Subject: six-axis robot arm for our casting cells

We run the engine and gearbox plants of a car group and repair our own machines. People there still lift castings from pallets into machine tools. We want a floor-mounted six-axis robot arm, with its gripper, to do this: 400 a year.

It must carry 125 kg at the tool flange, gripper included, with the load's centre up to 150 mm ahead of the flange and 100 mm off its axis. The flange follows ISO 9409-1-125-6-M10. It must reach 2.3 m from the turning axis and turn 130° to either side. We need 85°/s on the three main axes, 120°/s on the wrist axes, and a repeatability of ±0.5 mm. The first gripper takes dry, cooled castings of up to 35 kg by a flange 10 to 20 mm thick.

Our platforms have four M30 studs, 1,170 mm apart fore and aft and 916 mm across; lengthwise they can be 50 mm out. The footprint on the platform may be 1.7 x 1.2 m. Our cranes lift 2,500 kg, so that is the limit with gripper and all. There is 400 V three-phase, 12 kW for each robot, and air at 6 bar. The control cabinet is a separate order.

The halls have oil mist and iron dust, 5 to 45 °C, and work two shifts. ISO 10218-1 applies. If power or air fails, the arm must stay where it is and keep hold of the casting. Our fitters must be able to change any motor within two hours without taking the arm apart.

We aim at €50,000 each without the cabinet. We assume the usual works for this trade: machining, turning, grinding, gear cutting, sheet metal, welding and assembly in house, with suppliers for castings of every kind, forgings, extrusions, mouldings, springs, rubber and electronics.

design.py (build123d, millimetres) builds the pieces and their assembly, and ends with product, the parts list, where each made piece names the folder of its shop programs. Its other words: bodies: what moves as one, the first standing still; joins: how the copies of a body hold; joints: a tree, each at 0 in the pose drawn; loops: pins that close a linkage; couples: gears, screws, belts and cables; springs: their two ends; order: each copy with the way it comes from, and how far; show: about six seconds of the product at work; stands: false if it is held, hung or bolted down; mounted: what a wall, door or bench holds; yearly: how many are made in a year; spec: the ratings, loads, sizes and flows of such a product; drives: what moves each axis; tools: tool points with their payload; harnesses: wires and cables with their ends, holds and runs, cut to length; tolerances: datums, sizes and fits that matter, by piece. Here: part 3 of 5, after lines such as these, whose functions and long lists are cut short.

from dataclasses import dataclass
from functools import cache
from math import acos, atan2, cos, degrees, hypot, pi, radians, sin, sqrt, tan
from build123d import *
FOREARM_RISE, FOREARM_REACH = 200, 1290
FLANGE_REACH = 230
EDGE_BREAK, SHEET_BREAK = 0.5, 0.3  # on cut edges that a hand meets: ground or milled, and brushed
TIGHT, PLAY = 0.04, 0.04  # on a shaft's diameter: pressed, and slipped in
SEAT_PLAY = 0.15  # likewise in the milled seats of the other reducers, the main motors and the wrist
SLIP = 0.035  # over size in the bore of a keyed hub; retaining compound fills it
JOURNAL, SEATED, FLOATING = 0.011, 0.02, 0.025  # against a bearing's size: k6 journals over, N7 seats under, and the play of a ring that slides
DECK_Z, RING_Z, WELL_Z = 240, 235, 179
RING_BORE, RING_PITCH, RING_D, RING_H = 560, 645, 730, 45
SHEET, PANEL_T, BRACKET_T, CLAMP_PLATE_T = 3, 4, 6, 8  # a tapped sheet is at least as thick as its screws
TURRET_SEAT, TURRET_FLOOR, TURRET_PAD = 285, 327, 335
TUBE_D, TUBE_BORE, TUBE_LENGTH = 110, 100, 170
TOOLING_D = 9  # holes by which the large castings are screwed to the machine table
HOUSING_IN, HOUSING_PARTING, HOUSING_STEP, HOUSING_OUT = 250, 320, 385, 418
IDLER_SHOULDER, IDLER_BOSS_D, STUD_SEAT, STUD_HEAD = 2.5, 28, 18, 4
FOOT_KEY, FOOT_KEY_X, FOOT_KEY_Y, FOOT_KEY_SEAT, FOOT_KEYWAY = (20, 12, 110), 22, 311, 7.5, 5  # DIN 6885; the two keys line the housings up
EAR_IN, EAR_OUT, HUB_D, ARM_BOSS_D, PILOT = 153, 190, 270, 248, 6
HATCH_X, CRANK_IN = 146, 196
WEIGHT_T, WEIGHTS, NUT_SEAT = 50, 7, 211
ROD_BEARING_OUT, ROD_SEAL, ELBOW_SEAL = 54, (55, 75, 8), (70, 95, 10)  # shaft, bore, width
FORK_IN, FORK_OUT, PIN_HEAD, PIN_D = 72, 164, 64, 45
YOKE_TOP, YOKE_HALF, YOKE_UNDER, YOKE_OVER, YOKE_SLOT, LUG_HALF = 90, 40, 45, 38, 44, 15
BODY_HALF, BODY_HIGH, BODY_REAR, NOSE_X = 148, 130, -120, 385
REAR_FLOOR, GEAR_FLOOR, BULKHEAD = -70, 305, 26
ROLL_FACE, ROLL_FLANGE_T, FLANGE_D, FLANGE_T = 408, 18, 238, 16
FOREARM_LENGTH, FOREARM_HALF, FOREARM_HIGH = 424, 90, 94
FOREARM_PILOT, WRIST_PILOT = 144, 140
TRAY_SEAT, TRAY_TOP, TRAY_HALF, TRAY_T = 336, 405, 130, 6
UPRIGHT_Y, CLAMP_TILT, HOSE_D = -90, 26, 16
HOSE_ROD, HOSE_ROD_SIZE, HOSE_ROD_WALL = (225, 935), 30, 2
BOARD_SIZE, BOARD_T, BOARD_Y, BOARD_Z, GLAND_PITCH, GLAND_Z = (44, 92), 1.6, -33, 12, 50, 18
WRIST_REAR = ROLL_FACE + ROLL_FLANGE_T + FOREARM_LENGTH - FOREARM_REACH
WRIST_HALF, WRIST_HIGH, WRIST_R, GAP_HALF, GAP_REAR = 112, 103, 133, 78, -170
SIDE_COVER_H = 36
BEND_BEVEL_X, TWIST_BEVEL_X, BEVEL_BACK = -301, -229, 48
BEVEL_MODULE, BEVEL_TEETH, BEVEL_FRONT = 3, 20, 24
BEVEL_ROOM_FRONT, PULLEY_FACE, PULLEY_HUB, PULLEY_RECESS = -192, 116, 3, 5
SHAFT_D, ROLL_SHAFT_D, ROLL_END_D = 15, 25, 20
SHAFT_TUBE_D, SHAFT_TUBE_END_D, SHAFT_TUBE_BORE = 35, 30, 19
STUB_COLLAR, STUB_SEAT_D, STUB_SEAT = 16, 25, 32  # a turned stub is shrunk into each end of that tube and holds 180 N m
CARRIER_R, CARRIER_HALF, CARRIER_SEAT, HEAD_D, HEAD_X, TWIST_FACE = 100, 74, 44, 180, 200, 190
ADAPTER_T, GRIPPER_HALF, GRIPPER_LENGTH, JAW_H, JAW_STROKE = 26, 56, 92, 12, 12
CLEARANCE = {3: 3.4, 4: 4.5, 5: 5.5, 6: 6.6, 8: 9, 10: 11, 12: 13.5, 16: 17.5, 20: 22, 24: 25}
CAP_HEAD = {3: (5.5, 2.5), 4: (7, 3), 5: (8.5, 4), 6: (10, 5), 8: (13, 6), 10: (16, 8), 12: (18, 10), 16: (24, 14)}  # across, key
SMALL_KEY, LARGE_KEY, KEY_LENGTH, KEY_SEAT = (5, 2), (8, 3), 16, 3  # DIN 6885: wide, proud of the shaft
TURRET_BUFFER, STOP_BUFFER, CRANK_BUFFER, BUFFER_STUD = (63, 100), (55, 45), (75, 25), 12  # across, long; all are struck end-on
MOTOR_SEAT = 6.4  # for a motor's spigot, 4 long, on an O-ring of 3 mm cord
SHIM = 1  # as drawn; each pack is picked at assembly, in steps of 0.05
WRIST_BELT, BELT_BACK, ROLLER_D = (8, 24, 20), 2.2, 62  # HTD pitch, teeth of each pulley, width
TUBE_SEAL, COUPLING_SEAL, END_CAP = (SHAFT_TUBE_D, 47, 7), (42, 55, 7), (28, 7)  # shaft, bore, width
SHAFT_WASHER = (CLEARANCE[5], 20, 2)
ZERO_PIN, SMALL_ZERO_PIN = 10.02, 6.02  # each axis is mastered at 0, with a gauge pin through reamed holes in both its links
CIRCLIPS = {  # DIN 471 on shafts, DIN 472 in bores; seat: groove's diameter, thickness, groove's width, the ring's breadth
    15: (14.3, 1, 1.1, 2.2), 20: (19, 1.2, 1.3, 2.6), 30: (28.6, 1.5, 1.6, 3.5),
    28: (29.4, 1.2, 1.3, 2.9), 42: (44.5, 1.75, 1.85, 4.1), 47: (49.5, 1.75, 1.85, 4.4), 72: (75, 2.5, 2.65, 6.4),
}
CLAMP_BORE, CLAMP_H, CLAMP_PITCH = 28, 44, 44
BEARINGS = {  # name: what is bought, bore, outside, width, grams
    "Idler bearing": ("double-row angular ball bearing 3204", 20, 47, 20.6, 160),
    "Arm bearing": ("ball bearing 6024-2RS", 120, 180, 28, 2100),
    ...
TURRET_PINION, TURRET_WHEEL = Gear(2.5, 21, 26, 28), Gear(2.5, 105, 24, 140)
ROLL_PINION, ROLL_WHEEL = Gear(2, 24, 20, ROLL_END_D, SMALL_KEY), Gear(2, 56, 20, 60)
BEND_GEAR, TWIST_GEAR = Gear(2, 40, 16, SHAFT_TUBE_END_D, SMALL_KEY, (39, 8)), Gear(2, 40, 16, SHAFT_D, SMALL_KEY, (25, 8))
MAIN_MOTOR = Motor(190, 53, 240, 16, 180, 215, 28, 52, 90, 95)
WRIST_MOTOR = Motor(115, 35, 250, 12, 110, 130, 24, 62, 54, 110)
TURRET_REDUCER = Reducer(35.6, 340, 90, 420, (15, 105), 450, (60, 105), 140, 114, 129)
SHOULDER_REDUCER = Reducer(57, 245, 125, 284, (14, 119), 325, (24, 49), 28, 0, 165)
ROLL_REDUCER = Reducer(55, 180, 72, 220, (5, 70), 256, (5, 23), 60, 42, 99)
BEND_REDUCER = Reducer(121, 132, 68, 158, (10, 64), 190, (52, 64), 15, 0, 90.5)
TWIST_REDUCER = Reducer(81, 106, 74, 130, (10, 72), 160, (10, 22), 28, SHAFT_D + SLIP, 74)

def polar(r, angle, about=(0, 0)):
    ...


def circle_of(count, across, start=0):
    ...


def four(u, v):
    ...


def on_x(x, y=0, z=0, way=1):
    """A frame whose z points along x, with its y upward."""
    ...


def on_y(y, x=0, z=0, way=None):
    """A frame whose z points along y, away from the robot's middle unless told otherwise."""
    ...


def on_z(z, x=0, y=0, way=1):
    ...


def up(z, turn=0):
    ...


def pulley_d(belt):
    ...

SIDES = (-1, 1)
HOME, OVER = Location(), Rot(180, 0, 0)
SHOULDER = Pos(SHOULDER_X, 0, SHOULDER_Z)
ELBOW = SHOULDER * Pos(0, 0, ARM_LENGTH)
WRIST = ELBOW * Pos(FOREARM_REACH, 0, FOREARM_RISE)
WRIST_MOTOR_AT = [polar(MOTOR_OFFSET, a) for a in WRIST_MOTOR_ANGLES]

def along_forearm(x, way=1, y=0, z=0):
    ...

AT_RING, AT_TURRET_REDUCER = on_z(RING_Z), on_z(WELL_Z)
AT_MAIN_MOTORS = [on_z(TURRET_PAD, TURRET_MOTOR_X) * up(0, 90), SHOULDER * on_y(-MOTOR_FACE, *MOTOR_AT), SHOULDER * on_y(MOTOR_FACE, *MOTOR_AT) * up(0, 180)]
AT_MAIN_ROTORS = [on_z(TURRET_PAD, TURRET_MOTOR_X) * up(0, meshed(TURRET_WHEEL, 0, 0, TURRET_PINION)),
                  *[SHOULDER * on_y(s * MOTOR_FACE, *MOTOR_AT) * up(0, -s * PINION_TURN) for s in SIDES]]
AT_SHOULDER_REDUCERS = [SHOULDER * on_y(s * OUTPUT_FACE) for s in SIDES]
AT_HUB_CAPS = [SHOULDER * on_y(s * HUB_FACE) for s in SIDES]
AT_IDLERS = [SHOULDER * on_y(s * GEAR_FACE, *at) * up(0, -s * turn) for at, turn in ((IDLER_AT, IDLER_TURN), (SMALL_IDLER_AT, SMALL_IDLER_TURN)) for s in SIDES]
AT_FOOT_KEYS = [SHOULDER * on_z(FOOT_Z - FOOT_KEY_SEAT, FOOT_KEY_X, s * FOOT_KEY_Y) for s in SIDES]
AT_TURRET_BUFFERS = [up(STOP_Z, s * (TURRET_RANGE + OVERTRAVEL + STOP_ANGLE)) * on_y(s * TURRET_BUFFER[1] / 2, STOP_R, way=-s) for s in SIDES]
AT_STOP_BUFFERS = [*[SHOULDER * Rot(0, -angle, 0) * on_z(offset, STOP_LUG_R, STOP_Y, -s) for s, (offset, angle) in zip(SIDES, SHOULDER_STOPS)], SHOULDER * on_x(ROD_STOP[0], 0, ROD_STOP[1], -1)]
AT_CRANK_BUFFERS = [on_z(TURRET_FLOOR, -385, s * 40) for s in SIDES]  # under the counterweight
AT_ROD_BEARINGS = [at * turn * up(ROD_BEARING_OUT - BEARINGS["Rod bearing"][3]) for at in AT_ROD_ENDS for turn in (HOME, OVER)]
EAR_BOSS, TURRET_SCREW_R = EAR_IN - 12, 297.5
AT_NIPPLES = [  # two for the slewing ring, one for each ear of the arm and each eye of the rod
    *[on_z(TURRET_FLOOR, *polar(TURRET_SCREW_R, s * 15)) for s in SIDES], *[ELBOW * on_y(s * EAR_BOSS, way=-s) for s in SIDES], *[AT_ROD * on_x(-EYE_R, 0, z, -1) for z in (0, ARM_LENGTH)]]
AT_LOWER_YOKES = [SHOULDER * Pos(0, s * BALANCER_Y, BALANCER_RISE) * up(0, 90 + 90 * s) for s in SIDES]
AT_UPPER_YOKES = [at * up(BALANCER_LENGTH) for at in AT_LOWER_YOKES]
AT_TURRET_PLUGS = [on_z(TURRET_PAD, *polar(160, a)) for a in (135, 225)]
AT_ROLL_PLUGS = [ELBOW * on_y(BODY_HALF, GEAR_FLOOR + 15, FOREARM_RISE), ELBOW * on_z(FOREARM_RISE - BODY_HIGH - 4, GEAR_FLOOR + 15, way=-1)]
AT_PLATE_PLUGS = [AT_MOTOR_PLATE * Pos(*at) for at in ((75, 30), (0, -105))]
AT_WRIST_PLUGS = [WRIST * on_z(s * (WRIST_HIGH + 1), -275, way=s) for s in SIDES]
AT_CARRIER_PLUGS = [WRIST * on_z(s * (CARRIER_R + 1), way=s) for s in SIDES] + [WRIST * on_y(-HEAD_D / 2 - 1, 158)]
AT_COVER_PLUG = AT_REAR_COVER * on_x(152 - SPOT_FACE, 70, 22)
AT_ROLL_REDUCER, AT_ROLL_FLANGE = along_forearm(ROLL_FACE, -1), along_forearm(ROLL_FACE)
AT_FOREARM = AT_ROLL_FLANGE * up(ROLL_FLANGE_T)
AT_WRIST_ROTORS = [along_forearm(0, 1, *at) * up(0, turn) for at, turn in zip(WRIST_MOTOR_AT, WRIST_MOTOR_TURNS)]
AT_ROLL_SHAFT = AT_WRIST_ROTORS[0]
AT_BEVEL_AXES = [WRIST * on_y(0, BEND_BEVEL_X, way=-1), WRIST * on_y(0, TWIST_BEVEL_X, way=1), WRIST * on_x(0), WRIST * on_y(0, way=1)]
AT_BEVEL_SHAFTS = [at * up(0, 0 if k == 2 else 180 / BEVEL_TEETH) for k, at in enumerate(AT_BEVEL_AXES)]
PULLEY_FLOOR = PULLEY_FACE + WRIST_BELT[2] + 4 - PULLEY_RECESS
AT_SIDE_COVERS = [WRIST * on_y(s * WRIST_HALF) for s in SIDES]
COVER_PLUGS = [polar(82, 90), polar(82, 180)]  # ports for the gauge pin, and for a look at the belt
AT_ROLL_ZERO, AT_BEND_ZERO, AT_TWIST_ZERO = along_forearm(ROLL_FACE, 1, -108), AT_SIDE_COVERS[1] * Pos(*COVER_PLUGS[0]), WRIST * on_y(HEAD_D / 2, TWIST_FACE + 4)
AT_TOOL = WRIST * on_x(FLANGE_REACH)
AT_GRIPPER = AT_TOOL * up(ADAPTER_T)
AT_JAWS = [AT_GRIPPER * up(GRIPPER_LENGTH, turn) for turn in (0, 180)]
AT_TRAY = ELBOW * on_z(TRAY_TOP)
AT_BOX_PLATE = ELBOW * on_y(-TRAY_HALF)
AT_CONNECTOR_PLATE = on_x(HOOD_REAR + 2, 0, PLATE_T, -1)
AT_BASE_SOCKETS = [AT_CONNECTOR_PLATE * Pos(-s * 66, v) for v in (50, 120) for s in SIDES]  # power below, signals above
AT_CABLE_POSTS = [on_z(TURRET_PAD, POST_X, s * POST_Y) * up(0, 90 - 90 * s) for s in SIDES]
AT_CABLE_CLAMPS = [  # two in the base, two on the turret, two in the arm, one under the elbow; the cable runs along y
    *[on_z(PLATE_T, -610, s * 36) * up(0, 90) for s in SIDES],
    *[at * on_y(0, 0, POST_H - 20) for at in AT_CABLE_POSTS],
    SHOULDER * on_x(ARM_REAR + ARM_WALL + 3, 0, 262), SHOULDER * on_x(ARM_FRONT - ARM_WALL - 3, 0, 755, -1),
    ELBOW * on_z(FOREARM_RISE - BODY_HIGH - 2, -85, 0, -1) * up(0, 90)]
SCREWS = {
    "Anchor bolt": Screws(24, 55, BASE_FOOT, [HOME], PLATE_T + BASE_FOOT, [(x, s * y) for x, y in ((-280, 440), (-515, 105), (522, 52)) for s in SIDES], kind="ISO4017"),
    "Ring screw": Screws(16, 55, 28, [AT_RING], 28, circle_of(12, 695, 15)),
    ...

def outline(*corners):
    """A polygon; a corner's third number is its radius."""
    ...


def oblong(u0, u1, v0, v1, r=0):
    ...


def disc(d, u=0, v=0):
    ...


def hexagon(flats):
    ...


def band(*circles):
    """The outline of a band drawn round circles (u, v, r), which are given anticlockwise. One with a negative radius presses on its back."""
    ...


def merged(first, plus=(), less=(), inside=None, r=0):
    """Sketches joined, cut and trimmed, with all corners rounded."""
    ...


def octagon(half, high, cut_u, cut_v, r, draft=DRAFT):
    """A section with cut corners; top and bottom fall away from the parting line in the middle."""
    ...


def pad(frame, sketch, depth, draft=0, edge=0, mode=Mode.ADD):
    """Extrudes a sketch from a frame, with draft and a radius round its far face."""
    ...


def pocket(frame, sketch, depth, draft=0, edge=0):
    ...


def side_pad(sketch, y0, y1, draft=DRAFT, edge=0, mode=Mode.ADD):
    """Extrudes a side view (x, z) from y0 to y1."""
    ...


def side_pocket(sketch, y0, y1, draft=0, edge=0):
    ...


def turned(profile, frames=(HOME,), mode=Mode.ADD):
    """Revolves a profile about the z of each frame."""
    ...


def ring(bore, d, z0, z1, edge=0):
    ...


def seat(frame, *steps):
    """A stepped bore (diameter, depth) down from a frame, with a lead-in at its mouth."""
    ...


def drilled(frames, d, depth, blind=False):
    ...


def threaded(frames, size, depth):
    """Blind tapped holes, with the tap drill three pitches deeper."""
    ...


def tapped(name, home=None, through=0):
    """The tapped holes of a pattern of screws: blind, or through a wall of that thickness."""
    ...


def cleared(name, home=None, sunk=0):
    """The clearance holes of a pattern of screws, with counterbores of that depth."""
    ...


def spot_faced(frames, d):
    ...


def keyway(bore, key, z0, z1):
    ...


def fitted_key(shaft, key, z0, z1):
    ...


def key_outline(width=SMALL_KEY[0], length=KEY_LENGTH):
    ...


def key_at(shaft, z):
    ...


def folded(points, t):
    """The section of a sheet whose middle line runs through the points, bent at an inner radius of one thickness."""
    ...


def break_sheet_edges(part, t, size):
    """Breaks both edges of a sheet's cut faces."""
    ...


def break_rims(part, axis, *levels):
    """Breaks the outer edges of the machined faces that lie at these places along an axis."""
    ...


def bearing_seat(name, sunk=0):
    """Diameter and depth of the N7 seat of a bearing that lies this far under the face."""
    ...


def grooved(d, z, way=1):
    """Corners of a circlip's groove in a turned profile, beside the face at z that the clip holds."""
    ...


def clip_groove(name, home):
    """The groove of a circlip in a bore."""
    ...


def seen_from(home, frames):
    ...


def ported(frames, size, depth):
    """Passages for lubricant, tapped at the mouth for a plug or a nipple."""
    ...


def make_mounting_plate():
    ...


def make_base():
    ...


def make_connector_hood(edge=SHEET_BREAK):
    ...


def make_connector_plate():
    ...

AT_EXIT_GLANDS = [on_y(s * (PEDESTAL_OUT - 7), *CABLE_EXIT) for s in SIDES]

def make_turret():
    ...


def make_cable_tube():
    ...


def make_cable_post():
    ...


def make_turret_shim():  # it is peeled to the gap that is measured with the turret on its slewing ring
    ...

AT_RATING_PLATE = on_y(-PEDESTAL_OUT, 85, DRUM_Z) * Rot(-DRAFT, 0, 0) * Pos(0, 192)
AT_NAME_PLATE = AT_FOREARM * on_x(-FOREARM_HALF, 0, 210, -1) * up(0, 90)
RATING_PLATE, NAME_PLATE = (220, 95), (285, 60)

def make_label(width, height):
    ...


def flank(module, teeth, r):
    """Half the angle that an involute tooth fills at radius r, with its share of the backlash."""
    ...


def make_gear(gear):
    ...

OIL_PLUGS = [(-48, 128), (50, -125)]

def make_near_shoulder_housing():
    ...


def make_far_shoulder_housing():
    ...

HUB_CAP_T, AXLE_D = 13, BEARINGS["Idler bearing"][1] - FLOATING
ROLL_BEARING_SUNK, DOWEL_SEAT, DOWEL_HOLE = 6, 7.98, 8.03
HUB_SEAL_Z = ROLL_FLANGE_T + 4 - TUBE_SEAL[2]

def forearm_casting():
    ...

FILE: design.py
def make_forearm():
    with BuildPart() as part:
        add(forearm_casting())
        break_rims(part, Axis.Z, 0, FOREARM_LENGTH)
        seat(OVER, (FOREARM_PILOT + PLAY, 5))
        drilled(seen_from(AT_ROLL_FLANGE, [AT_ROLL_ZERO * up(FLANGE_T)]), 7, FLANGE_T)
        cleared("Forearm screw")
        cleared("Wrist screw")
        tapped("Blanking screw", AT_FOREARM, 11)
        spot_faced(SCREWS["Blanking screw"].within(AT_FOREARM), 13)
    return part.part


# The wrist's drive shafts, along the forearm from the elbow axis. Each is held both ways by the bearing next to its front gear
TWIST_GEAR_X, BEND_GEAR_X = BODY_REAR + 2, REAR_FLOOR - BEND_GEAR.width - BEND_GEAR.hub[1]
TWIST_GEAR_ENDS = (TWIST_GEAR_X - TWIST_GEAR.hub[1], TWIST_GEAR_X + TWIST_GEAR.width)
BEND_APEX, TWIST_APEX, BEVEL_KEY = FOREARM_REACH + BEND_BEVEL_X, FOREARM_REACH + TWIST_BEVEL_X, 37
ROLL_GEAR_X, ROLL_BEARING_X, COUPLING_X = ROLL_FACE - ROLL_REDUCER.shaft_end + 1, GEAR_FLOOR - ROLL_BEARING_SUNK, BODY_REAR + 2
NOSE_BEARING_X = FOREARM_REACH + BEVEL_ROOM_FRONT + 3
ROLL_CLIP_X, NOSE_CLIP_X = ROLL_GEAR_X + ROLL_PINION.width, NOSE_BEARING_X + BEARINGS["Shaft nose bearing"][3]
BEND_LAND = (REAR_FLOOR + BEARINGS["Tube rear bearing"][3], BEND_APEX - BEVEL_BACK - BEARINGS["Tube front bearing"][3])
TWIST_CLIPS = [(TWIST_GEAR_ENDS[0], -1), (TWIST_GEAR_ENDS[1], 1), (TWIST_APEX - BEVEL_BACK, -1), (TWIST_APEX - BEVEL_FRONT, 1), (NOSE_BEARING_X, -1), (NOSE_CLIP_X, 1)]
BEVEL_BEARING_Z = (BEVEL_BACK, WRIST_HALF - BEARINGS["Bevel bearing"][3])
NEEDLE_D, NEEDLE_SEAT, NEEDLE_LENGTH = 21, 20.97, 16


@dataclass(frozen=True)
class Shaft:
    """Ground shafting with turned ends. steps: (diameter, from, to); clips: (the face that is held, the side on which its clip lies)."""

    steps: list
    keys: tuple
    clips: list
    bore: float = 0

    @property
    def profile(self):
        corners = []
        for k, (d, low, high) in enumerate(self.steps):
            before, after = ((0.4,) * (not 0 <= n < len(self.steps) or self.steps[n][0] < d) for n in (k - 1, k + 1))
            corners += [(d, low, *before), *[c for z, way in self.clips if low < z < high for c in grooved(d, z, way)], (d, high, *after)]
        return [(self.bore, corners[0][1]), *corners, (self.bore, corners[-1][1])]


def stepped(end_d, d, start, shoulders, end):
    return [(end_d + JOURNAL, start, shoulders[0]), (d, *shoulders), (end_d + JOURNAL, shoulders[1], end)]


ROLL_SHAFT = Shaft(stepped(ROLL_END_D, ROLL_SHAFT_D, COUPLING_X + 43, (COUPLING_X + 73, ROLL_BEARING_X - BEARINGS["Roll shaft bearing"][3]), ROLL_CLIP_X + 3.5),
                   (COUPLING_X + 57, ROLL_GEAR_X + 10), [(ROLL_CLIP_X, 1)])
BEND_TUBE = (BEND_LAND[0] + STUB_COLLAR, BEND_LAND[1] - STUB_COLLAR)
BEND_SHAFT = Shaft([(SHAFT_TUBE_D, *BEND_TUBE)], (), [], SHAFT_TUBE_BORE)
REAR_STUB = Shaft([(SHAFT_TUBE_END_D + JOURNAL, BEND_GEAR_X - 4.5, BEND_LAND[0]), (SHAFT_TUBE_D, BEND_LAND[0], BEND_TUBE[0]), (STUB_SEAT_D + TIGHT, BEND_TUBE[0], BEND_TUBE[0] + STUB_SEAT)],
                  (BEND_GEAR_X + 12,), [(BEND_GEAR_X, -1)], SHAFT_TUBE_BORE)
FRONT_STUB = Shaft([(STUB_SEAT_D + TIGHT, BEND_TUBE[1] - STUB_SEAT, BEND_TUBE[1]), (SHAFT_TUBE_D, BEND_TUBE[1], BEND_LAND[1]), (SHAFT_TUBE_END_D + JOURNAL, BEND_LAND[1], BEND_APEX - BEVEL_FRONT + 4.5)],
                   (BEND_APEX - BEVEL_KEY,), [(BEND_APEX - BEVEL_FRONT, 1)], SHAFT_TUBE_BORE)
TWIST_SHAFT = Shaft([(SHAFT_D, TWIST_GEAR_ENDS[0] - 3.5, NOSE_CLIP_X + 3)], (TWIST_GEAR_X + 4, TWIST_APEX - BEVEL_KEY), TWIST_CLIPS)
BEVEL_SHAFT = Shaft(stepped(SHAFT_D, 20, BEVEL_FRONT + 0.5, (BEVEL_BACK + BEARINGS["Bevel bearing"][3], BEVEL_BEARING_Z[1]), PULLEY_FLOOR - 0.5),
                    (BEVEL_KEY, PULLEY_FACE + 8), [(WRIST_HALF, 1)])
AT_CIRCLIPS = {  # name: seat, and the faces that they hold
    "Idler circlip": (47, [at * up(IDLER_SHOULDER + BEARINGS["Idler bearing"][3]) for at in AT_IDLERS]),
    "Roll shaft circlip": (ROLL_END_D, [AT_ROLL_SHAFT * up(ROLL_CLIP_X)]),
    "Roll bearing circlip": (42, [AT_ROLL_SHAFT * up(ROLL_BEARING_X)]),
    "Bend shaft circlip": (SHAFT_TUBE_END_D, [along_forearm(*clip) for clip in REAR_STUB.clips + FRONT_STUB.clips]),
    "Bend bearing circlip": (72, [along_forearm(BEND_LAND[1], -1)]),
    "Shaft circlip": (SHAFT_D, [*[at * up(WRIST_HALF) for at in AT_BEVEL_SHAFTS], *[along_forearm(*clip) for clip in TWIST_CLIPS]]),
    "Nose bearing circlip": (28, [along_forearm(NOSE_CLIP_X)]),
}


def make_shaft(shaft):
    with BuildPart() as part:
        turned(shaft.profile)
        for z in shaft.keys:
            pocket(key_at(shaft, z), key_outline(), KEY_SEAT + 1)
        ends = [up(shaft.steps[0][1]) * OVER, up(shaft.steps[-1][2])]
        if shaft is BEND_SHAFT:
            drilled(ends, STUB_SEAT_D, STUB_SEAT + 1, True)
        elif shaft.bore:
            drilled([ends[shaft is FRONT_STUB]], NEEDLE_SEAT, NEEDLE_LENGTH + 1, True)
        elif shaft is BEVEL_SHAFT:
            threaded(ends, 5, SCREWS["Shaft end screw"].thread)
    return part.part


# ================================================================ wrist
def wrist_side(grow=0):
    return merged(oblong(-368 - 4 * grow, 0, -WRIST_HIGH + 3 - grow, WRIST_HIGH - 3 + grow, 30), [disc(2 * (WRIST_R - 3 + grow))])


WRIST_TOOLING = [(x, s * 78) for x in (GAP_REAR, 78) for s in SIDES]


@cache
def wrist_housing_casting():
    with BuildPart() as part:
        for s in SIDES:
            side_pad(wrist_side(3), 0, s * WRIST_HALF)
            for at in WRIST_TOOLING:
                side_pocket(disc(18, *at), s * WRIST_HALF, s * (WRIST_HALF - 6), 10)
        pad(on_x(WRIST_REAR), octagon(WRIST_HALF - 4, WRIST_HIGH - 1, 30, 28, 20), 100)
        for at in seen_from(WRIST, AT_WRIST_PLUGS):
            pad(at * up(-5), disc(28), 5, 10)
        side_pocket(outline((-252, -150), (200, -150), (200, 150), (-252, 150), (GAP_REAR, 55, 20), (GAP_REAR, -55, 20)), -GAP_HALF, GAP_HALF)
        # The bevel gears' room
        side_pocket(outline((-344, -88, 10), (-226, -88, 10), (BEVEL_ROOM_FRONT, -46, 10), (BEVEL_ROOM_FRONT, 46, 10), (-226, 88, 10), (-344, 88, 10)), -GAP_HALF, GAP_HALF)
        pocket(on_x(WRIST_REAR), disc(132), 58, 3, 10)
    return part.part


def make_wrist_housing():
    with BuildPart() as part:
        add(wrist_housing_casting())
        break_rims(part, Axis.Y, -WRIST_HALF, WRIST_HALF)
        seat(on_x(WRIST_REAR, way=-1), (WRIST_PILOT, 6))
        seat(on_x(WRIST_REAR + 58, way=-1), (bearing_seat("Tube front bearing")[0], BEND_BEVEL_X - BEVEL_BACK - WRIST_REAR - 58), (66, 40))
        seat(on_x(GAP_REAR), (bearing_seat("Shaft nose bearing")[0], FOREARM_REACH + GAP_REAR - NOSE_BEARING_X), (23, GAP_REAR - BEVEL_ROOM_FRONT))
        for name in ("Bend bearing circlip", "Nose bearing circlip"):
            clip_groove(name, WRIST)
        for s, x in zip(SIDES, (BEND_BEVEL_X, TWIST_BEVEL_X)):
            seat(on_y(s * WRIST_HALF, x), (101, 12), (70, WRIST_HALF - GAP_HALF))
        seat(on_y(-WRIST_HALF), (BEND_REDUCER.flange + 2, WRIST_HALF - CARRIER_SEAT - BEND_REDUCER.flange_at[0]), (BEND_REDUCER.body + SEAT_PLAY, WRIST_HALF - GAP_HALF))
        seat(on_y(WRIST_HALF), (BEARINGS["Carrier bearing"][2] + FLOATING, 29), (140, WRIST_HALF - GAP_HALF))
        drilled(seen_from(WRIST, AT_WRIST_PLUGS), 10, 20)
        drilled(seen_from(WRIST, [AT_BEND_ZERO]), SMALL_ZERO_PIN, WRIST_HALF - GAP_HALF)
        for name in ("Wrist screw", "Cartridge screw", "Side cover screw", "Roller screw"):
            tapped(name, WRIST)
        tapped("Bend case screw", WRIST, 18)
        drilled([on_y(WRIST_HALF, *at) for at in WRIST_TOOLING], TOOLING_D, 2 * WRIST_HALF)
    return part.part


def side_cover_room():
    return merged(oblong(-358, 0, -90, 90, 22), [disc(240)], [disc(26, *at) for at in SCREWS["Side cover screw"].spots])


@cache
def side_cover_casting():
    with BuildPart() as part:
        pad(HOME, wrist_side(), SIDE_COVER_H - 2, 3, 6)
        pad(up(SIDE_COVER_H - 2), oblong(-330, -60, -66, 66, 12), 2, 45)
        turned([(0, SIDE_COVER_H - 2), (216, SIDE_COVER_H - 2), (200, SIDE_COVER_H + 4), (116, SIDE_COVER_H + 12), (0, SIDE_COVER_H + 12)])
        pocket(HOME, side_cover_room(), SIDE_COVER_H - 6)
        for at in COVER_PLUGS:
            pocket(Pos(*at, SIDE_COVER_H + 14) * OVER, disc(38), 13, 8)
    return part.part


def make_side_cover():
    with BuildPart() as part:
        add(side_cover_casting())
        cleared("Side cover screw", sunk=8)
        drilled([Pos(*at, SIDE_COVER_H + 1) for at in COVER_PLUGS], 10, 7)
    return part.part


BEVEL_SEAT = bearing_seat("Bevel bearing")[0]
CARTRIDGE_BORE = [(BEVEL_SEAT, WRIST_HALF, 0.5), (BEVEL_SEAT, BEVEL_BEARING_Z[1]), (30, BEVEL_BEARING_Z[1]), (30, BEVEL_BACK + 11), (BEVEL_SEAT, BEVEL_BACK + 11), (BEVEL_SEAT, BEVEL_BACK, 0.5)]
BEVEL_CARTRIDGE = [(70 - PLAY, BEVEL_BACK, 1), (70 - PLAY, WRIST_HALF - 12), (100, WRIST_HALF - 12, 0.5), (100, WRIST_HALF, 0.5), *CARTRIDGE_BORE]
CARRIER_TRUNNION = [(70 - PLAY, BEVEL_BACK, 1), (70 - PLAY, CARRIER_HALF), (110 + JOURNAL, CARRIER_HALF, 1), (110 + JOURNAL, WRIST_HALF - 8), (118, WRIST_HALF - 8), (118, WRIST_HALF, 0.5), *CARTRIDGE_BORE]


def make_bevel_cartridge():
    with BuildPart() as part:
        turned(BEVEL_CARTRIDGE)
        cleared("Cartridge screw", sunk=7)
    return part.part


def make_carrier_trunnion():
    with BuildPart() as part:
        turned(CARRIER_TRUNNION)
        cleared("Carrier trunnion screw", sunk=8)
    return part.part


@cache
def carrier_casting():
    with BuildPart() as part:
        for s in SIDES:
            side_pad(disc(2 * CARRIER_R), 0, s * CARRIER_HALF)
        turned([(0, 40), (144, 40), (146, 138), (HEAD_D - 8, 146), (HEAD_D, 154), (HEAD_D, HEAD_X), (0, HEAD_X)], [on_x(0)])
        for at in seen_from(WRIST, AT_CARRIER_PLUGS):
            pad(at * up(-10), disc(26), 10, 10)
        # The bevel gears' room
        side_pocket(disc(78), -36, BEVEL_BACK + 2)
        pocket(on_x(0), disc(71), 70)
    return part.part


def make_tilting_carrier():
    with BuildPart() as part:
        add(carrier_casting())
        seat(on_y(-CARRIER_HALF), (BEND_REDUCER.body + 6, CARRIER_HALF - CARRIER_SEAT - 5), (BEND_REDUCER.output + SEAT_PLAY + PLAY, CARRIER_HALF - CARRIER_SEAT))
        seat(on_y(CARRIER_HALF), (70, CARRIER_HALF - BEVEL_BACK))
        seat(on_x(HEAD_X), (TWIST_REDUCER.flange + 2, HEAD_X - TWIST_FACE + TWIST_REDUCER.flange_at[1]), (TWIST_REDUCER.body + SEAT_PLAY, HEAD_X - WRIST_HALF), (101, HEAD_X - WRIST_HALF + 12), (70, HEAD_X - 70))
        ported(seen_from(WRIST, AT_CARRIER_PLUGS), 10, 66)
        drilled(seen_from(WRIST, [AT_BEND_ZERO * up(CARRIER_HALF - WRIST_HALF)]), SMALL_ZERO_PIN, 12, True)
        drilled(seen_from(WRIST, [AT_TWIST_ZERO]), SMALL_ZERO_PIN, 12)
        for name in ("Bend output screw", "Carrier trunnion screw", "Cartridge screw", "Twist case screw"):
            tapped(name, WRIST)
    return part.part


# ISO 9409-1-125-6-M10: 160 h8 outside, a recess of 80 H7, a pin hole of 10 H7
FLANGE_BACK = TWIST_FACE - FLANGE_REACH
TOOL_FLANGE = [(26, FLANGE_BACK, 0.5), (TWIST_REDUCER.output + PLAY, FLANGE_BACK), (TWIST_REDUCER.output + PLAY, FLANGE_BACK - 4, 0.5), (114, FLANGE_BACK - 4, 1), (114, -27),
               (160, -27, 1), (160, 0, 1), (80, 0, 0.5), (80, -9), (26, -9, 0.5)]
TOOL_ADAPTER = [(40, -6, 0.5), (80 - PLAY, -6, 1), (80 - PLAY, 0), (178, 0, 2), (178, ADAPTER_T, 2), (40, ADAPTER_T, 0.5)]
TOOL_PIN = (62.5, 0)


def make_tool_flange():
    with BuildPart() as part:
        turned(TOOL_FLANGE)
        cleared("Tool flange screw", sunk=11)
        tapped("Adapter screw", through=27)
        drilled([Pos(*TOOL_PIN)], 10, 12, True)
        drilled(seen_from(AT_TOOL, [AT_TWIST_ZERO]), SMALL_ZERO_PIN, 43, True)
    return part.part


def make_tool_adapter():
    with BuildPart() as part:
        turned(TOOL_ADAPTER)
        cleared("Adapter screw", sunk=11)
        tapped("Gripper screw", AT_TOOL)
        drilled([Pos(*TOOL_PIN) * OVER], 10.1, 12, True)
    return part.part


FINGER_LENGTHS = (76, 120)
GRIP_PAD, GRIP_PAD_T, GRIP_PAD_SEAT, GRIP_PAD_Z = (42, 56), 4, 2, 42  # a rubber pad is bonded into each finger, whose pocket takes the shear
FINGER_FACE = JAW_STROKE + 1 + GRIP_PAD_T - GRIP_PAD_SEAT
AT_GRIP_PAD = on_y(FINGER_FACE + GRIP_PAD_SEAT, 0, GRIP_PAD_Z, -1)


def grip_pad_corners(play=0):
    return [(*at, 6 + play) for at in four(GRIP_PAD[0] / 2 + play, GRIP_PAD[1] / 2 + play)]


def make_finger(length):
    with BuildPart() as part:
        pad(on_x(-25), outline((FINGER_FACE, 0), (66, 0), (66, 14), (43, 14, 6.2), (43, length - 10), (38, length), (FINGER_FACE, length)), 50)
        pocket(AT_GRIP_PAD, outline(*grip_pad_corners(0.3)), GRIP_PAD_SEAT)
        cleared("Finger screw", AT_JAWS[0] * up(JAW_H))
    return part.part


def make_finger_pad():
    with BuildPart() as part:
        pad(HOME, outline(*grip_pad_corners()), GRIP_PAD_T)
    return part.part

# ================================================================ services on the elbow
def make_tray(edge=SHEET_BREAK):
    y, z = TRAY_HALF - TRAY_T / 2, -TRAY_T / 2
    with BuildPart() as part:
        pad(on_x(20), folded([(-y, -66), (-y, z), (y, z), (y, -66)], TRAY_T), 355)
        break_sheet_edges(part, TRAY_T, edge)
        drilled(SCREWS["Tray screw"].within(), CLEARANCE[8], TRAY_T)
        drilled([on_y(s * TRAY_HALF, 336, -48) for s in SIDES], 9, TRAY_T)
        for name in ("Upright screw", "Box plate screw"):
            tapped(name, AT_TRAY, TRAY_T)
    return part.part


TRAY_SPACER = (CLEARANCE[8], 25, TRAY_TOP - TRAY_T - TRAY_SEAT)
STEADY_BUSH = (SHAFT_D + SLIP, SHAFT_TUBE_BORE - 0.4, 25, 0.5)
END_WASHER = (CLEARANCE[10], 42, 4)


def make_valve_bracket(edge=SHEET_BREAK):
    y = UPRIGHT_Y + BRACKET_T / 2
    with BuildPart() as part:
        pad(on_x(155), folded([(y, 145), (y, BRACKET_T / 2), (-18, BRACKET_T / 2)], BRACKET_T), 380)
        break_sheet_edges(part, BRACKET_T, edge)
        cleared("Upright screw")
        drilled([on_y(UPRIGHT_Y, *at) for at in ((295, 66), (334, 38))], 9, BRACKET_T)
        for name in ("Valve screw", "Pull box screw", "Hose rod screw"):
            tapped(name, AT_TRAY, BRACKET_T)
    return part.part


def make_box_plate():
    with BuildPart() as part:
        pad(HOME, outline((-66, 340, 5), (66, 340, 5), (66, 420, 5), (140, 420, 5), (140, 548, 5), (-66, 548, 5)), PANEL_T)
        cleared("Box plate screw")
        tapped("Junction box screw", AT_BOX_PLATE, PANEL_T)
    return part.part


def make_hose_rod():
    with BuildPart() as part:
        with BuildSketch(Plane.YZ.offset(HOSE_ROD[0])):
            RectangleRounded(HOSE_ROD_SIZE, HOSE_ROD_SIZE, 2 * HOSE_ROD_WALL)
            RectangleRounded(HOSE_ROD_SIZE - 2 * HOSE_ROD_WALL, HOSE_ROD_SIZE - 2 * HOSE_ROD_WALL, HOSE_ROD_WALL, mode=Mode.SUBTRACT)
        extrude(amount=HOSE_ROD[1] - HOSE_ROD[0])
        # The screws' heads pass the outer wall and clamp the inner one
        for d, depth in ((11.5, HOSE_ROD_WALL), (CLEARANCE[6], HOSE_ROD_SIZE)):
            drilled([Pos(*at, HOSE_ROD_SIZE / 2) for at in SCREWS["Hose rod screw"].spots], d, depth)
    return part.part


def make_clamp_plate():
    with BuildPart() as part:
        pad(up(-CLAMP_PLATE_T), outline((-20, -95, 4), (20, -95, 4), (85, -45, 8), (50, 45, 8), (20, 98, 4), (-20, 98, 4)), CLAMP_PLATE_T)
        tapped("Hose clamp screw", through=CLAMP_PLATE_T)
        drilled([Pos(*at) for at in ((45, 14), (48, -9), (62, -28))], 9, CLAMP_PLATE_T)
    return part.part


HOSE_WAYS = (-65, -31, 3, 37, 71)


def make_hose_clamp():
    with BuildPart() as part:
        pad(HOME, oblong(-20, 20, -95, 99, 5), 40, edge=3)
        drilled([on_x(20, v, 20) for v in HOSE_WAYS], HOSE_D, 40)
        cleared("Hose clamp screw", sunk=12)
    return part.part


def make_tool_board():
    with BuildPart() as part:
        with BuildSketch():
            Rectangle(*BOARD_SIZE)
            with Locations(*[(u, v - BOARD_Y) for u, v in SCREWS["Board screw"].spots]):
                Circle(1.6, mode=Mode.SUBTRACT)
        extrude(amount=BOARD_T)
    return part.part


# ================================================================ bought parts
@cache
def make_screw(kind, size, length):
    with BuildPart() as part:
        turned([(0, -length), (size, -length, 0.6), (size, 0), (0, 0)])
        if kind == "ISO4017":
            pad(HOME, hexagon(1.5 * size), 0.625 * size)
        elif kind == "ISO7380":
            turned([(0, 0), (1.75 * size, 0), (1.7 * size, 0.2 * size), (0.8 * size, 0.55 * size), (0, 0.55 * size)])
            pocket(up(0.2 * size), hexagon(size * 2 / 3), size)
        else:
            turned([(0, 0), (CAP_HEAD[size][0], 0), (CAP_HEAD[size][0], size, size / 10), (0, size)])
            pocket(up(0.45 * size), hexagon(CAP_HEAD[size][1]), size)
    return part.part


def make_nut(size, flats, height):
    with BuildPart() as part:
        pad(HOME, hexagon(flats), height)
        Hole(size / 2)
    return part.part


def make_stud(size, length):
    with BuildPart() as part:
        turned(ring(0, size, -length, 0, 0.6))
    return part.part


def make_set_screw(size, length):
    with BuildPart() as part:
        add(make_stud(size, length))
        pocket(OVER, hexagon(size / 2), 0.65 * size)
    return part.part


def make_locknut():
    with BuildPart() as part:
        turned(ring(PIN_D, 65, 0, 10))
        with PolarLocations(65 / 2, 4):
            Box(5, 6, 20, mode=Mode.SUBTRACT)
    return part.part


def make_plug():
    with BuildPart() as part:
        turned([(0, -7), (10, -7, 0.6), (10, 0), (15, 0), (15, 3, 0.5), (0, 3)])
        pocket(up(-2), hexagon(5), 5)
    return part.part


def make_nipple():
    with BuildPart() as part:
        turned([(0, -5), (6, -5, 0.6), (6, 0), (4.5, 3), (4.5, 6), (6.5, 7.5), (4.5, 10), (0, 10)])
        pad(HOME, hexagon(7), 3)
    return part.part


def make_o_ring(spigot):
    """It lies in the groove of that spigot, and the bore squeezes it by a fifth."""
    with BuildPart() as part:
        turned(ring(spigot - PLAY - 4.8, spigot - PLAY + 1.2, -8.5, -5.5, 0.9))
    return part.part


def make_motor_seal():
    """The motor's spigot squeezes it by a fifth against the floor of its seat."""
    with BuildPart() as part:
        turned(ring(MAIN_MOTOR.spigot - 7, MAIN_MOTOR.spigot - 1, -MOTOR_SEAT - 0.3, -MOTOR_SEAT + 2.7, 0.9))
    return part.part


def make_bearing(name, outer):
    _, bore, d, width, _ = BEARINGS[name]
    split, seated = bore + 0.4 * (d - bore) + 0.1 * outer, d if outer else bore
    race = [(split, 0), (split, width / 3), (split + 2, width / 2), (split, 2 * width / 3), (split, width)]
    with BuildPart() as part:
        turned([*race, (seated, width), (seated, 0)])
    return part.part


def make_circlip(size):
    floor, thickness, _, breadth = CIRCLIPS[size]
    with BuildPart() as part:
        turned(ring(*sorted((floor, floor + 2 * breadth * (1 if floor < size else -1))), 0, thickness))
        pocket(HOME, oblong(-size, 0, -size / 12, size / 12), thickness)
    return part.part


def make_end_cap():
    with BuildPart() as part:
        turned(ring(0, END_CAP[0] + 0.3, -END_CAP[1], 0, 0.5))
        pocket(up(-END_CAP[1]), disc(END_CAP[0] - 4), END_CAP[1] - 2)
    return part.part


def make_shaft_seal(shaft, d, width):
    """DIN 3760 A: its rim is 0.3 over the bore, and its lip 1 under the shaft."""
    with BuildPart() as part:
        turned([(shaft + 2, 0), (d + 0.3, 0, 0.5), (d + 0.3, width, 0.5), (shaft + 2, width), (shaft - 1, width / 2)])
    return part.part


def make_slewing_ring(outer):
    lift = TURRET_SEAT - RING_Z - RING_H
    race = lambda d: [(d, 15), (d + 20, 25), (d, 35)]
    with BuildPart() as part:
        if outer:
            turned([(RING_D, RING_H, 1), (RING_D, 0, 1), (RING_PITCH + 0.1, 0), *race(RING_PITCH + 0.1), (RING_PITCH + 0.1, RING_H)])
            cleared("Ring screw", sunk=17)
        else:
            turned([(RING_BORE, lift + RING_H, 1), (RING_BORE, lift, 1), (RING_PITCH, lift), *race(RING_PITCH), (RING_PITCH, lift + RING_H)])
            tapped("Turret screw")
            drilled(seen_from(AT_RING, AT_NIPPLES[:2]), 5, TURRET_FLOOR - RING_Z - 22)
            drilled([up(25, s * 15) * on_x(RING_PITCH / 2 + 12) for s in SIDES], 4, RING_PITCH / 2 + 12 - TURRET_SCREW_R)
    return part.part


def motor_rooms(motor):
    """Heights at which the stator, the brake and the resolver begin."""
    return 35, motor.stack + 55, motor.stack + 100


def motor_sockets(motor):
    """Mouths and diameters of the sockets for power and resolver: on the side of the large motor, on the end of the small one."""
    if motor is MAIN_MOTOR:
        return [(on_y(-motor.frame / 2 - 22, -44, motor.length - back), d) for back, d in ((30, 40), (90, 25))]
    return [(Pos(u, 0, motor.length + 16), d) for u, d in ((-21, 25), (21, 19))]


def make_motor_case(motor, screws):
    half = motor.frame / 2
    with BuildPart() as part:
        pad(HOME, oblong(-half, half, -half, half, 12), motor.flange)
        pad(HOME, octagon(half, half, motor.corner, motor.corner, 5, 0), motor.length, edge=3)
        turned(ring(0, motor.spigot - PLAY, -4, 0))
        pocket(up(motor.length - 9), merged(disc(2 * motor.frame), less=[octagon(half - 1, half - 1, motor.corner, motor.corner, 5, 0)]), 1)  # the end cover's seam
        for mouth, d in motor_sockets(motor):
            turned(ring(0, d, -45, 0), [mouth])
        turned([(0, -4), (motor.shaft + 2.1, -4), (motor.shaft + 2.1, 20), (motor.frame - 24, 20), (motor.frame - 24, motor.length - 10), (0, motor.length - 10)], mode=Mode.SUBTRACT)
        # Heads of the end cover's screws
        turned(ring(0, 9, 0, 2), [Pos(*at, motor.length) for at in circle_of(4, 0.72 * motor.frame, 45) + [(0, 0)]])
        cleared(screws)
    return part.part


def make_motor_stator(motor):
    z, d, bore = motor_rooms(motor)[0], motor.frame - 24, motor.rotor + 1.5
    with BuildPart() as part:
        turned(ring(bore, d, z, z + motor.stack))
        turned(ring(bore + 6, d - 10, z - 13, z + motor.stack + 13, 4))
    return part.part


def make_motor_rotor(motor):
    z, _, resolver = motor_rooms(motor)
    with BuildPart() as part:
        turned([(0, -motor.shaft_length), (motor.shaft, -motor.shaft_length, 1), (motor.shaft, -22), (motor.shaft + 2, -22), (motor.shaft + 2, 20.1), (motor.shaft + 10, 20.1), (motor.shaft + 10, z),
                (motor.rotor, z), (motor.rotor, z + motor.stack), (motor.shaft, z + motor.stack), (motor.shaft, resolver + 25), (0, resolver + 25)])
        fitted_key(motor.shaft, LARGE_KEY, 2 - motor.shaft_length, -24)
    return part.part


def make_motor_brake(motor):
    z = motor_rooms(motor)[1]
    with BuildPart() as part:
        turned(ring(motor.shaft + 0.1, motor.frame - 24, z, z + 24))
        turned(ring(motor.shaft + 0.1, motor.frame - 44, z + 24, z + 38))
    return part.part


def make_motor_resolver(motor):
    z = motor_rooms(motor)[2]
    with BuildPart() as part:
        turned(ring(motor.shaft + 0.6, motor.frame - 24, z, z + 4))
        turned(ring(motor.shaft + 0.6, 53, z + 4, z + 25))
    return part.part


def reducer_race(reducer, gap):
    """Where carrier and case meet: a main bearing at each end, the two cycloid discs between them."""
    d, low, high = reducer.output + gap, 0.35 * reducer.length - gap / 2, 0.7 * reducer.length + gap / 2
    return [(d, low), (d + 12, low), (d + 12, high), (d, high)]


def reducer_eccentric(reducer, gap):
    d, low, high = reducer.shaft + 2 + gap, 0.35 * reducer.length - gap / 2, 0.7 * reducer.length + gap / 2
    return [(d, low), (d + 10, low), (d + 10, high), (d, high)]


def make_reducer_case(reducer, screws, sunk=0):
    (z0, z1), bore = reducer.case, reducer.output + 0.1
    with BuildPart() as part:
        turned(ring(0, reducer.body - PLAY, z0, z1))
        turned(ring(0, reducer.flange, *reducer.flange_at))
        turned([(0, 0), (bore, 0), *reducer_race(reducer, 0.1), (bore, z1), (0, z1)], mode=Mode.SUBTRACT)
        if reducer is TURRET_REDUCER:
            pocket(up(reducer.length), disc(382), z1)
            tapped(screws)
        else:
            cleared(screws, sunk=sunk)
        if reducer is ROLL_REDUCER:
            drilled(seen_from(AT_ROLL_REDUCER, [AT_ROLL_ZERO]), SMALL_ZERO_PIN, 17)
    return part.part


def make_reducer_carrier(reducer, screws, home=None, sunk=0):
    bore = reducer.shaft + 2.1
    with BuildPart() as part:
        turned([(bore, 0), (reducer.output, 0, 1), *reducer_race(reducer, 0), (reducer.output, reducer.length), (bore, reducer.length), *reducer_eccentric(reducer, 0.1)[::-1]])
        if sunk:
            cleared(screws, sunk=sunk)
        else:
            tapped(screws, home)
    return part.part


def make_reducer_input(reducer, seat_length=0):
    end, shoulder = reducer.shaft_end, reducer.shaft_end - seat_length
    with BuildPart() as part:
        turned([(reducer.hollow, 8), (reducer.shaft + 2, 8), *reducer_eccentric(reducer, 0), (reducer.shaft + 2, shoulder), (reducer.hollow, shoulder)])
        if seat_length:
            turned(ring(reducer.hollow, reducer.shaft, shoulder, end))
            fitted_key(reducer.shaft, LARGE_KEY if reducer.shaft > 20 else SMALL_KEY, shoulder + 2, end - 2)
        else:
            keyway(reducer.hollow, SMALL_KEY, end - 26, end)
        if reducer is BEND_REDUCER:
            threaded([up(end)], 5, SCREWS["Shaft end screw"].thread)
    return part.part


def make_bevel_gear(bore):
    """A mitre gear with its apex at the origin; the teeth are laid out on the back cone."""
    m, r = BEVEL_MODULE, BEVEL_MODULE * BEVEL_TEETH / 2
    cone, slant = r * sqrt(2), sqrt(0.5)
    heights = (-1.25 * m, -0.6 * m, 0, 0.55 * m, 1.2 * m)
    gap = [Vector(*polar(r + h * slant, s * (180 / BEVEL_TEETH - sqrt(2) * flank(m, BEVEL_TEETH * sqrt(2), cone + h) + 0.15)), r - h * slant) for s in SIDES for h in heights[::s]]
    bore += SLIP
    toe, tip, root = 0.73, (2 * (r + m * slant), r - m * slant), (2 * (r - 2 * m * slant), r + 2 * m * slant)
    with BuildPart() as cutter:
        add(Solid.make_loft([Wire.make_polygon([p * (z / p.Z) for p in gap]) for z in (15, 38)], ruled=True))
    with BuildPart() as part:
        turned([(bore, BEVEL_FRONT), (toe * root[0] + 2, BEVEL_FRONT), (toe * tip[0], toe * tip[1]), tip, root, (bore + 16, root[1]), (bore + 16, BEVEL_BACK - SHIM), (bore, BEVEL_BACK - SHIM)])
        with PolarLocations(0, BEVEL_TEETH, 180 / BEVEL_TEETH):
            add(cutter.part, mode=Mode.SUBTRACT)
        keyway(bore, SMALL_KEY, BEVEL_FRONT - 5, BEVEL_BACK)
    return part.part


def make_pulley(flanged):
    """One pulley of each pair has no flanges, so that the belt slides on and off."""
    (pitch, teeth, width), d = WRIST_BELT, pulley_d(WRIST_BELT)
    with BuildPart() as part:
        with BuildSketch():
            Circle(d / 2)
            with PolarLocations(d / 2 - 0.1 * pitch, teeth):
                Circle(0.3 * pitch, mode=Mode.SUBTRACT)
        extrude(amount=width + 4)
        if flanged:
            turned(ring(0, d + 6, 0, 1.5), [HOME, up(width + 2.5)])
        turned(ring(0, SHAFT_D + 7, -PULLEY_HUB, 0))
        Hole((SHAFT_D + SLIP) / 2)
        keyway(SHAFT_D, SMALL_KEY, -PULLEY_HUB, width + 4)
        drilled([up(width + 4)], SHAFT_WASHER[1] + 4, PULLEY_RECESS)
    return part.part


def make_belt(roller):  # its teeth are left off
    """It runs round two pulleys, with the roller on its back half-way between them."""
    r, back = pulley_d(WRIST_BELT) / 2, ROLLER_D / 2 + BELT_BACK - 0.2
    outside, inside = (band((0, 0, r + t), (2 * roller[0], 0, r + t), (*roller, t - back)) for t in (BELT_BACK, 0.03))
    with BuildPart() as part:
        pad(up(2), merged(outside, less=[inside]), WRIST_BELT[2])
    return part.part


def make_tension_roller():  # its eccentric hub and the roller that turns on it are drawn as one
    with BuildPart() as part:
        turned([(0, 0), (20, 0), (20, 4), (ROLLER_D, 4, 1), (ROLLER_D, 28, 1), (0, 28)])
        cleared("Roller screw", sunk=9)
    return part.part


def make_key(width, height, length):
    with BuildPart() as part:
        pad(HOME, key_outline(width, length), height)
    return part.part


def make_coupling():
    d = COUPLING_SEAL[0]
    with BuildPart() as part:
        turned([(WRIST_MOTOR.shaft + SLIP, 0), (d, 0, 1), (d, 70, 2), (ROLL_END_D + SLIP, 70, 1), (ROLL_END_D + SLIP, 41), (WRIST_MOTOR.shaft + SLIP, 41)])
        keyway(WRIST_MOTOR.shaft, LARGE_KEY, 0, 41)
        keyway(ROLL_END_D, SMALL_KEY, 41, 70)
    return part.part


def make_buffer(d, length):
    with BuildPart() as part:
        turned([(0, -BUFFER_STUD), (BUFFER_STUD, -BUFFER_STUD, 1), (BUFFER_STUD, 0), (d, 0), (d, length, 3), (0, length)])
    return part.part


def make_cable_clamp():
    with BuildPart() as part:
        pad(HOME, oblong(-31, 31, -15, 15, 4), CLAMP_H)
        turned([(0, -15), (CLAMP_BORE + 4, -15), (CLAMP_BORE, -11), (CLAMP_BORE, 11), (CLAMP_BORE + 4, 15), (0, 15)], [on_y(0, 0, CLAMP_H / 2)], Mode.SUBTRACT)
        cleared("Cable clamp screw", sunk=7)
    return part.part


def make_base_socket():
    with BuildPart() as part:
        pad(HOME, oblong(-58, 58, -24, 24, 4), 4)
        pad(HOME, oblong(-46, 46, -22, 22, 4), 28)
        pad(OVER, oblong(-41, 41, -18, 18, 3), 12)
        pocket(up(12), oblong(-42, 42, -18, 18, 3), 16)
        cleared("Socket screw")
    return part.part


def make_gland(thread, bore, reach=8):
    with BuildPart() as part:
        turned([(0, -reach), (thread, -reach), (thread, 4), (thread + 3, 4), (thread + 3, 20, 3), (0, 20)])
        pad(HOME, hexagon(thread + 4), 4)
        if bore:
            Hole(bore / 2)
    return part.part


def make_exit_gland():
    with BuildPart() as part:
        add(make_gland(24, 0))
        pad(HOME, oblong(-22, 22, -22, 22, 4), 8)
        Hole(13.5 / 2)
    return part.part


def make_air_elbow():
    with BuildPart() as part:
        turned(ring(0, 16, -6, 52))
        pad(up(2), hexagon(22), 10)
        turned(ring(0, 15, 0, 24), [on_x(0, 0, 44)])
    return part.part


JUNCTION_BOX, PULL_BOX, LID_H = (104, 196, 70), (92, 90, 58), 12
JUNCTION_GLANDS = [on_x(s * JUNCTION_BOX[0] / 2, BOARD_Y - row * GLAND_PITCH / 2, GLAND_Z, s) for s in SIDES for row in SIDES]
PULL_GLANDS = [on_x(-46, 0, 32, -1), on_x(46, 0, 32)]


def make_box(size, lid_screws, screws, glands, thread):
    u, v, high = size[0] / 2, size[1] / 2, size[2]
    with BuildPart() as part:
        pad(HOME, oblong(-u, u, -v, v, 6), high)
        pocket(up(3), merged(oblong(3 - u, u - 3, 3 - v, v - 3), less=[disc(15, *at) for at in SCREWS[lid_screws].spots]), high)
        if size is JUNCTION_BOX:
            turned(ring(0, 7, 3, BOARD_Z), [Pos(*at) for at in SCREWS["Board screw"].spots])
            tapped("Board screw")
        drilled(glands, thread, 3)
        tapped(lid_screws)
        cleared(screws)
    return part.part


def make_lid(size, lid_screws):
    u, v, high = size[0] / 2, size[1] / 2, size[2]
    with BuildPart() as part:
        pad(up(high), oblong(-u, u, -v, v, 6), LID_H, edge=2)
        pocket(up(high), merged(oblong(3 - u, u - 3, 3 - v, v - 3), less=[disc(15, *at) for at in SCREWS[lid_screws].spots]), LID_H - 3)
        cleared(lid_screws, sunk=2)
    return part.part


VALVE_PORTS = [on_x(-24, 38, 20, -1), on_x(24, 0, 20)]
GRIPPER_PORT = on_x(-GRIPPER_HALF, -38, 45, -1) * Rot(20, 0, 0)
AT_CUFF, CUFF_SLEEVE = AT_GRIPPER * GRIPPER_PORT * up(52), (25, 29, 46)  # a gland grips the conduit there, so that hose and lead carry no pull


def make_valve():
    with BuildPart() as part:
        pad(HOME, oblong(-24, 24, -50, 50, 3), 36, edge=2)
        pad(up(3), oblong(-20, 20, 50, 102, 3), 32, edge=2)
        turned(ring(0, 14, 0, 12), VALVE_PORTS)
        turned(ring(0, 16, 0, 20, 1.5), [on_y(-50, 0, 20)])  # the silencer
        cleared("Valve screw")
    return part.part


def make_gripper_body():
    with BuildPart() as part:
        pad(HOME, oblong(-78, 78, -46, 46, 12), 12)
        pad(on_x(-GRIPPER_HALF), outline((-84, 0), (84, 0), (84, 45, 10), (72, GRIPPER_LENGTH), (-72, GRIPPER_LENGTH), (-84, 45, 10)), 2 * GRIPPER_HALF)
        turned(ring(0, 25, -8, 14), [GRIPPER_PORT])
        # The jaws' T-slot
        pocket(on_y(100, way=-1), merged(oblong(-16, 16, GRIPPER_LENGTH - 12, GRIPPER_LENGTH + 1), [oblong(-24, 24, GRIPPER_LENGTH - 24, GRIPPER_LENGTH - 12)]), 200)
        cleared("Gripper screw")
    return part.part


def make_gripper_jaw():
    with BuildPart() as part:
        pad(on_y(68, way=-1), merged(oblong(-15.95, 15.95, -13, 1), [oblong(-23.95, 23.95, -23.95, -12.05), oblong(-25, 25, 0.5, JAW_H)]), 67 - JAW_STROKE)
        # Its rack reaches past the other jaw's
        pad(up(-23), oblong(0.5, 23, -2, JAW_STROKE + 2), 10)
        pocket(up(-24), oblong(-24, 0, 0, 2 * JAW_STROKE + 3), 11.5)
        tapped("Finger screw")
    return part.part


def screws(name):
    pattern = SCREWS[name]
    return [at * make_screw(pattern.kind, pattern.size, pattern.length) for at in pattern.within(HOME)]


def each(frames, piece, then=HOME):
    return [frame * then * piece for frame in frames]


AT_BEARINGS = {
    "Idler bearing": [at * up(IDLER_SHOULDER) for at in AT_IDLERS],
    "Arm bearing": [SHOULDER * on_y(EAR_OUT, way=-1)],
    "Elbow bearing": [ELBOW * on_y(s * (EAR_OUT - ELBOW_SEAL[2]), way=-s) for s in SIDES],
    "Rod bearing": AT_ROD_BEARINGS,
    "Roll shaft bearing": [along_forearm(ROLL_BEARING_X, -1, *WRIST_MOTOR_AT[0])],
    "Tube rear bearing": [along_forearm(REAR_FLOOR)],
    "Tube front bearing": [along_forearm(BEND_APEX - BEVEL_BACK, -1)],
    "Shaft nose bearing": [along_forearm(NOSE_BEARING_X)],
    "Bevel bearing": [at * up(z) for at in AT_BEVEL_AXES for z in BEVEL_BEARING_Z],
    "Carrier bearing": [WRIST * on_y(WRIST_HALF - 28)],
}


def rings(name, outer):
    return each(AT_BEARINGS[name], make_bearing(name, outer))


def circlips(name):
    return each(AT_CIRCLIPS[name][1], make_circlip(AT_CIRCLIPS[name][0]))


if __name__ == "__main__":
    long_shafts = along_forearm(0)
    wrist_pinions = [AT_WRIST_ROTORS[1] * up(BEND_GEAR_X + BEND_GEAR.width) * OVER, AT_WRIST_ROTORS[2] * up(TWIST_GEAR_X)]
    long_bevels = [along_forearm(x, -1) * up(0, 180) for x in (BEND_APEX, TWIST_APEX)]
    keyed_shafts = [(AT_ROLL_SHAFT, ROLL_SHAFT), (long_shafts, REAR_STUB), (long_shafts, FRONT_STUB), (long_shafts, TWIST_SHAFT), *[(at, BEVEL_SHAFT) for at in AT_BEVEL_SHAFTS]]
    weight_face = CRANK_IN - WEIGHTS * WEIGHT_T
    oil_plugs = [*[at * up(HUB_CAP_T) for at in AT_HUB_CAPS], *[SHOULDER * on_y(s * HOUSING_OUT, *at) for s in SIDES for at in OIL_PLUGS],
                 *[cover * Pos(*at, SIDE_COVER_H + 1) for cover in AT_SIDE_COVERS for at in COVER_PLUGS],
                 *AT_TURRET_PLUGS, *AT_ROLL_PLUGS, *AT_PLATE_PLUGS, *AT_WRIST_PLUGS, *AT_CARRIER_PLUGS, AT_COVER_PLUG]
    tube_seals = [along_forearm(GEAR_FLOOR, -1), along_forearm(REAR_FLOOR + 15), AT_ROLL_FLANGE * up(HUB_SEAL_Z)]
    needle_bushes = [along_forearm(REAR_STUB.steps[0][1]), along_forearm(FRONT_STUB.steps[-1][2], -1)]
    balancer_bushes = [at * on_y(y) for at, y in (*[(at, LUG_HALF) for at in AT_LOWER_YOKES], *[(at, y) for at in AT_UPPER_YOKES for y in (10, YOKE_HALF)])]
    assembly = Compound(children=[
        HOME * make_mounting_plate(),  # Mounting plate-1
        HOME * make_base(),  # Base-1
        HOME * make_connector_hood(),  # Connector hood-1
        AT_CONNECTOR_PLATE * make_connector_plate(),  # Connector plate-1
        *each(AT_BASE_SOCKETS[:2], make_base_socket()),  # Base socket
        *each(AT_BASE_SOCKETS[2:], make_base_socket()),  # Signal socket
        AT_RING * make_slewing_ring(True),  # Slewing bearing outer-1
        AT_RING * make_slewing_ring(False),  # Slewing bearing inner-1
        AT_TURRET_REDUCER * make_reducer_case(TURRET_REDUCER, "Turret case screw"),  # Turret reducer case-1
        AT_TURRET_REDUCER * make_reducer_carrier(TURRET_REDUCER, "Well screw", sunk=17),  # Turret reducer carrier-1
        AT_TURRET_REDUCER * make_reducer_input(TURRET_REDUCER, TURRET_WHEEL.width + 1),  # Turret reducer input-1
        AT_TURRET_REDUCER * up(TURRET_REDUCER.shaft_end - TURRET_WHEEL.width - 1) * make_gear(TURRET_WHEEL),  # Turret gear-1
        AT_MAIN_ROTORS[0] * up(-MAIN_MOTOR.shaft_length) * make_gear(TURRET_PINION),  # Turret pinion-1
        on_z(WELL_Z - 12) * make_shaft_seal(TUBE_D, TUBE_D + 20, 12),  # Cable tube seal-1
        AT_TURRET_REDUCER * make_turret_shim(),  # Turret shim-1
        HOME * make_turret(),  # Turret-1
        on_z(TURRET_PAD - TUBE_LENGTH) * make_cable_tube(),  # Cable tube-1
        *each(AT_CABLE_POSTS, make_cable_post()),  # Cable post
        *each(AT_EXIT_GLANDS, make_exit_gland()),  # Exit gland
        *each(AT_CABLE_CLAMPS, make_cable_clamp()),  # Cable clamp
        *each(AT_TURRET_BUFFERS, make_buffer(*TURRET_BUFFER)),  # Turret buffer
        *each(AT_STOP_BUFFERS, make_buffer(*STOP_BUFFER)),  # Stop buffer
        *each(AT_CRANK_BUFFERS, make_buffer(*CRANK_BUFFER)),  # Crank buffer
        *each(AT_NIPPLES, make_nipple()),  # Grease nipple
        *each(AT_FOOT_KEYS, make_key(*FOOT_KEY)),  # Foot key
        AT_RATING_PLATE * make_label(*RATING_PLATE),  # Rating plate-1
        AT_NAME_PLATE * make_label(*NAME_PLATE),  # Name plate-1
        *each(AT_MAIN_MOTORS, make_motor_case(MAIN_MOTOR, "Main motor screw")),  # Main motor case
        *each(AT_MAIN_MOTORS, make_motor_stator(MAIN_MOTOR)),  # Main motor stator
        *each(AT_MAIN_ROTORS, make_motor_rotor(MAIN_MOTOR)),  # Main motor rotor
        *each(AT_MAIN_MOTORS, make_motor_brake(MAIN_MOTOR)),  # Main motor brake
        *each(AT_MAIN_MOTORS, make_motor_resolver(MAIN_MOTOR)),  # Main motor resolver
        *each(AT_MAIN_MOTORS, make_motor_seal()),  # Motor seal
        SHOULDER * make_near_shoulder_housing(),  # Near shoulder housing-1
        SHOULDER * make_far_shoulder_housing(),  # Far shoulder housing-1
        *each(AT_SHOULDER_REDUCERS, make_reducer_case(SHOULDER_REDUCER, "Shoulder case screw")),  # Shoulder reducer case
        *each(AT_SHOULDER_REDUCERS, make_reducer_carrier(SHOULDER_REDUCER, "Hub screw")),  # Shoulder reducer carrier
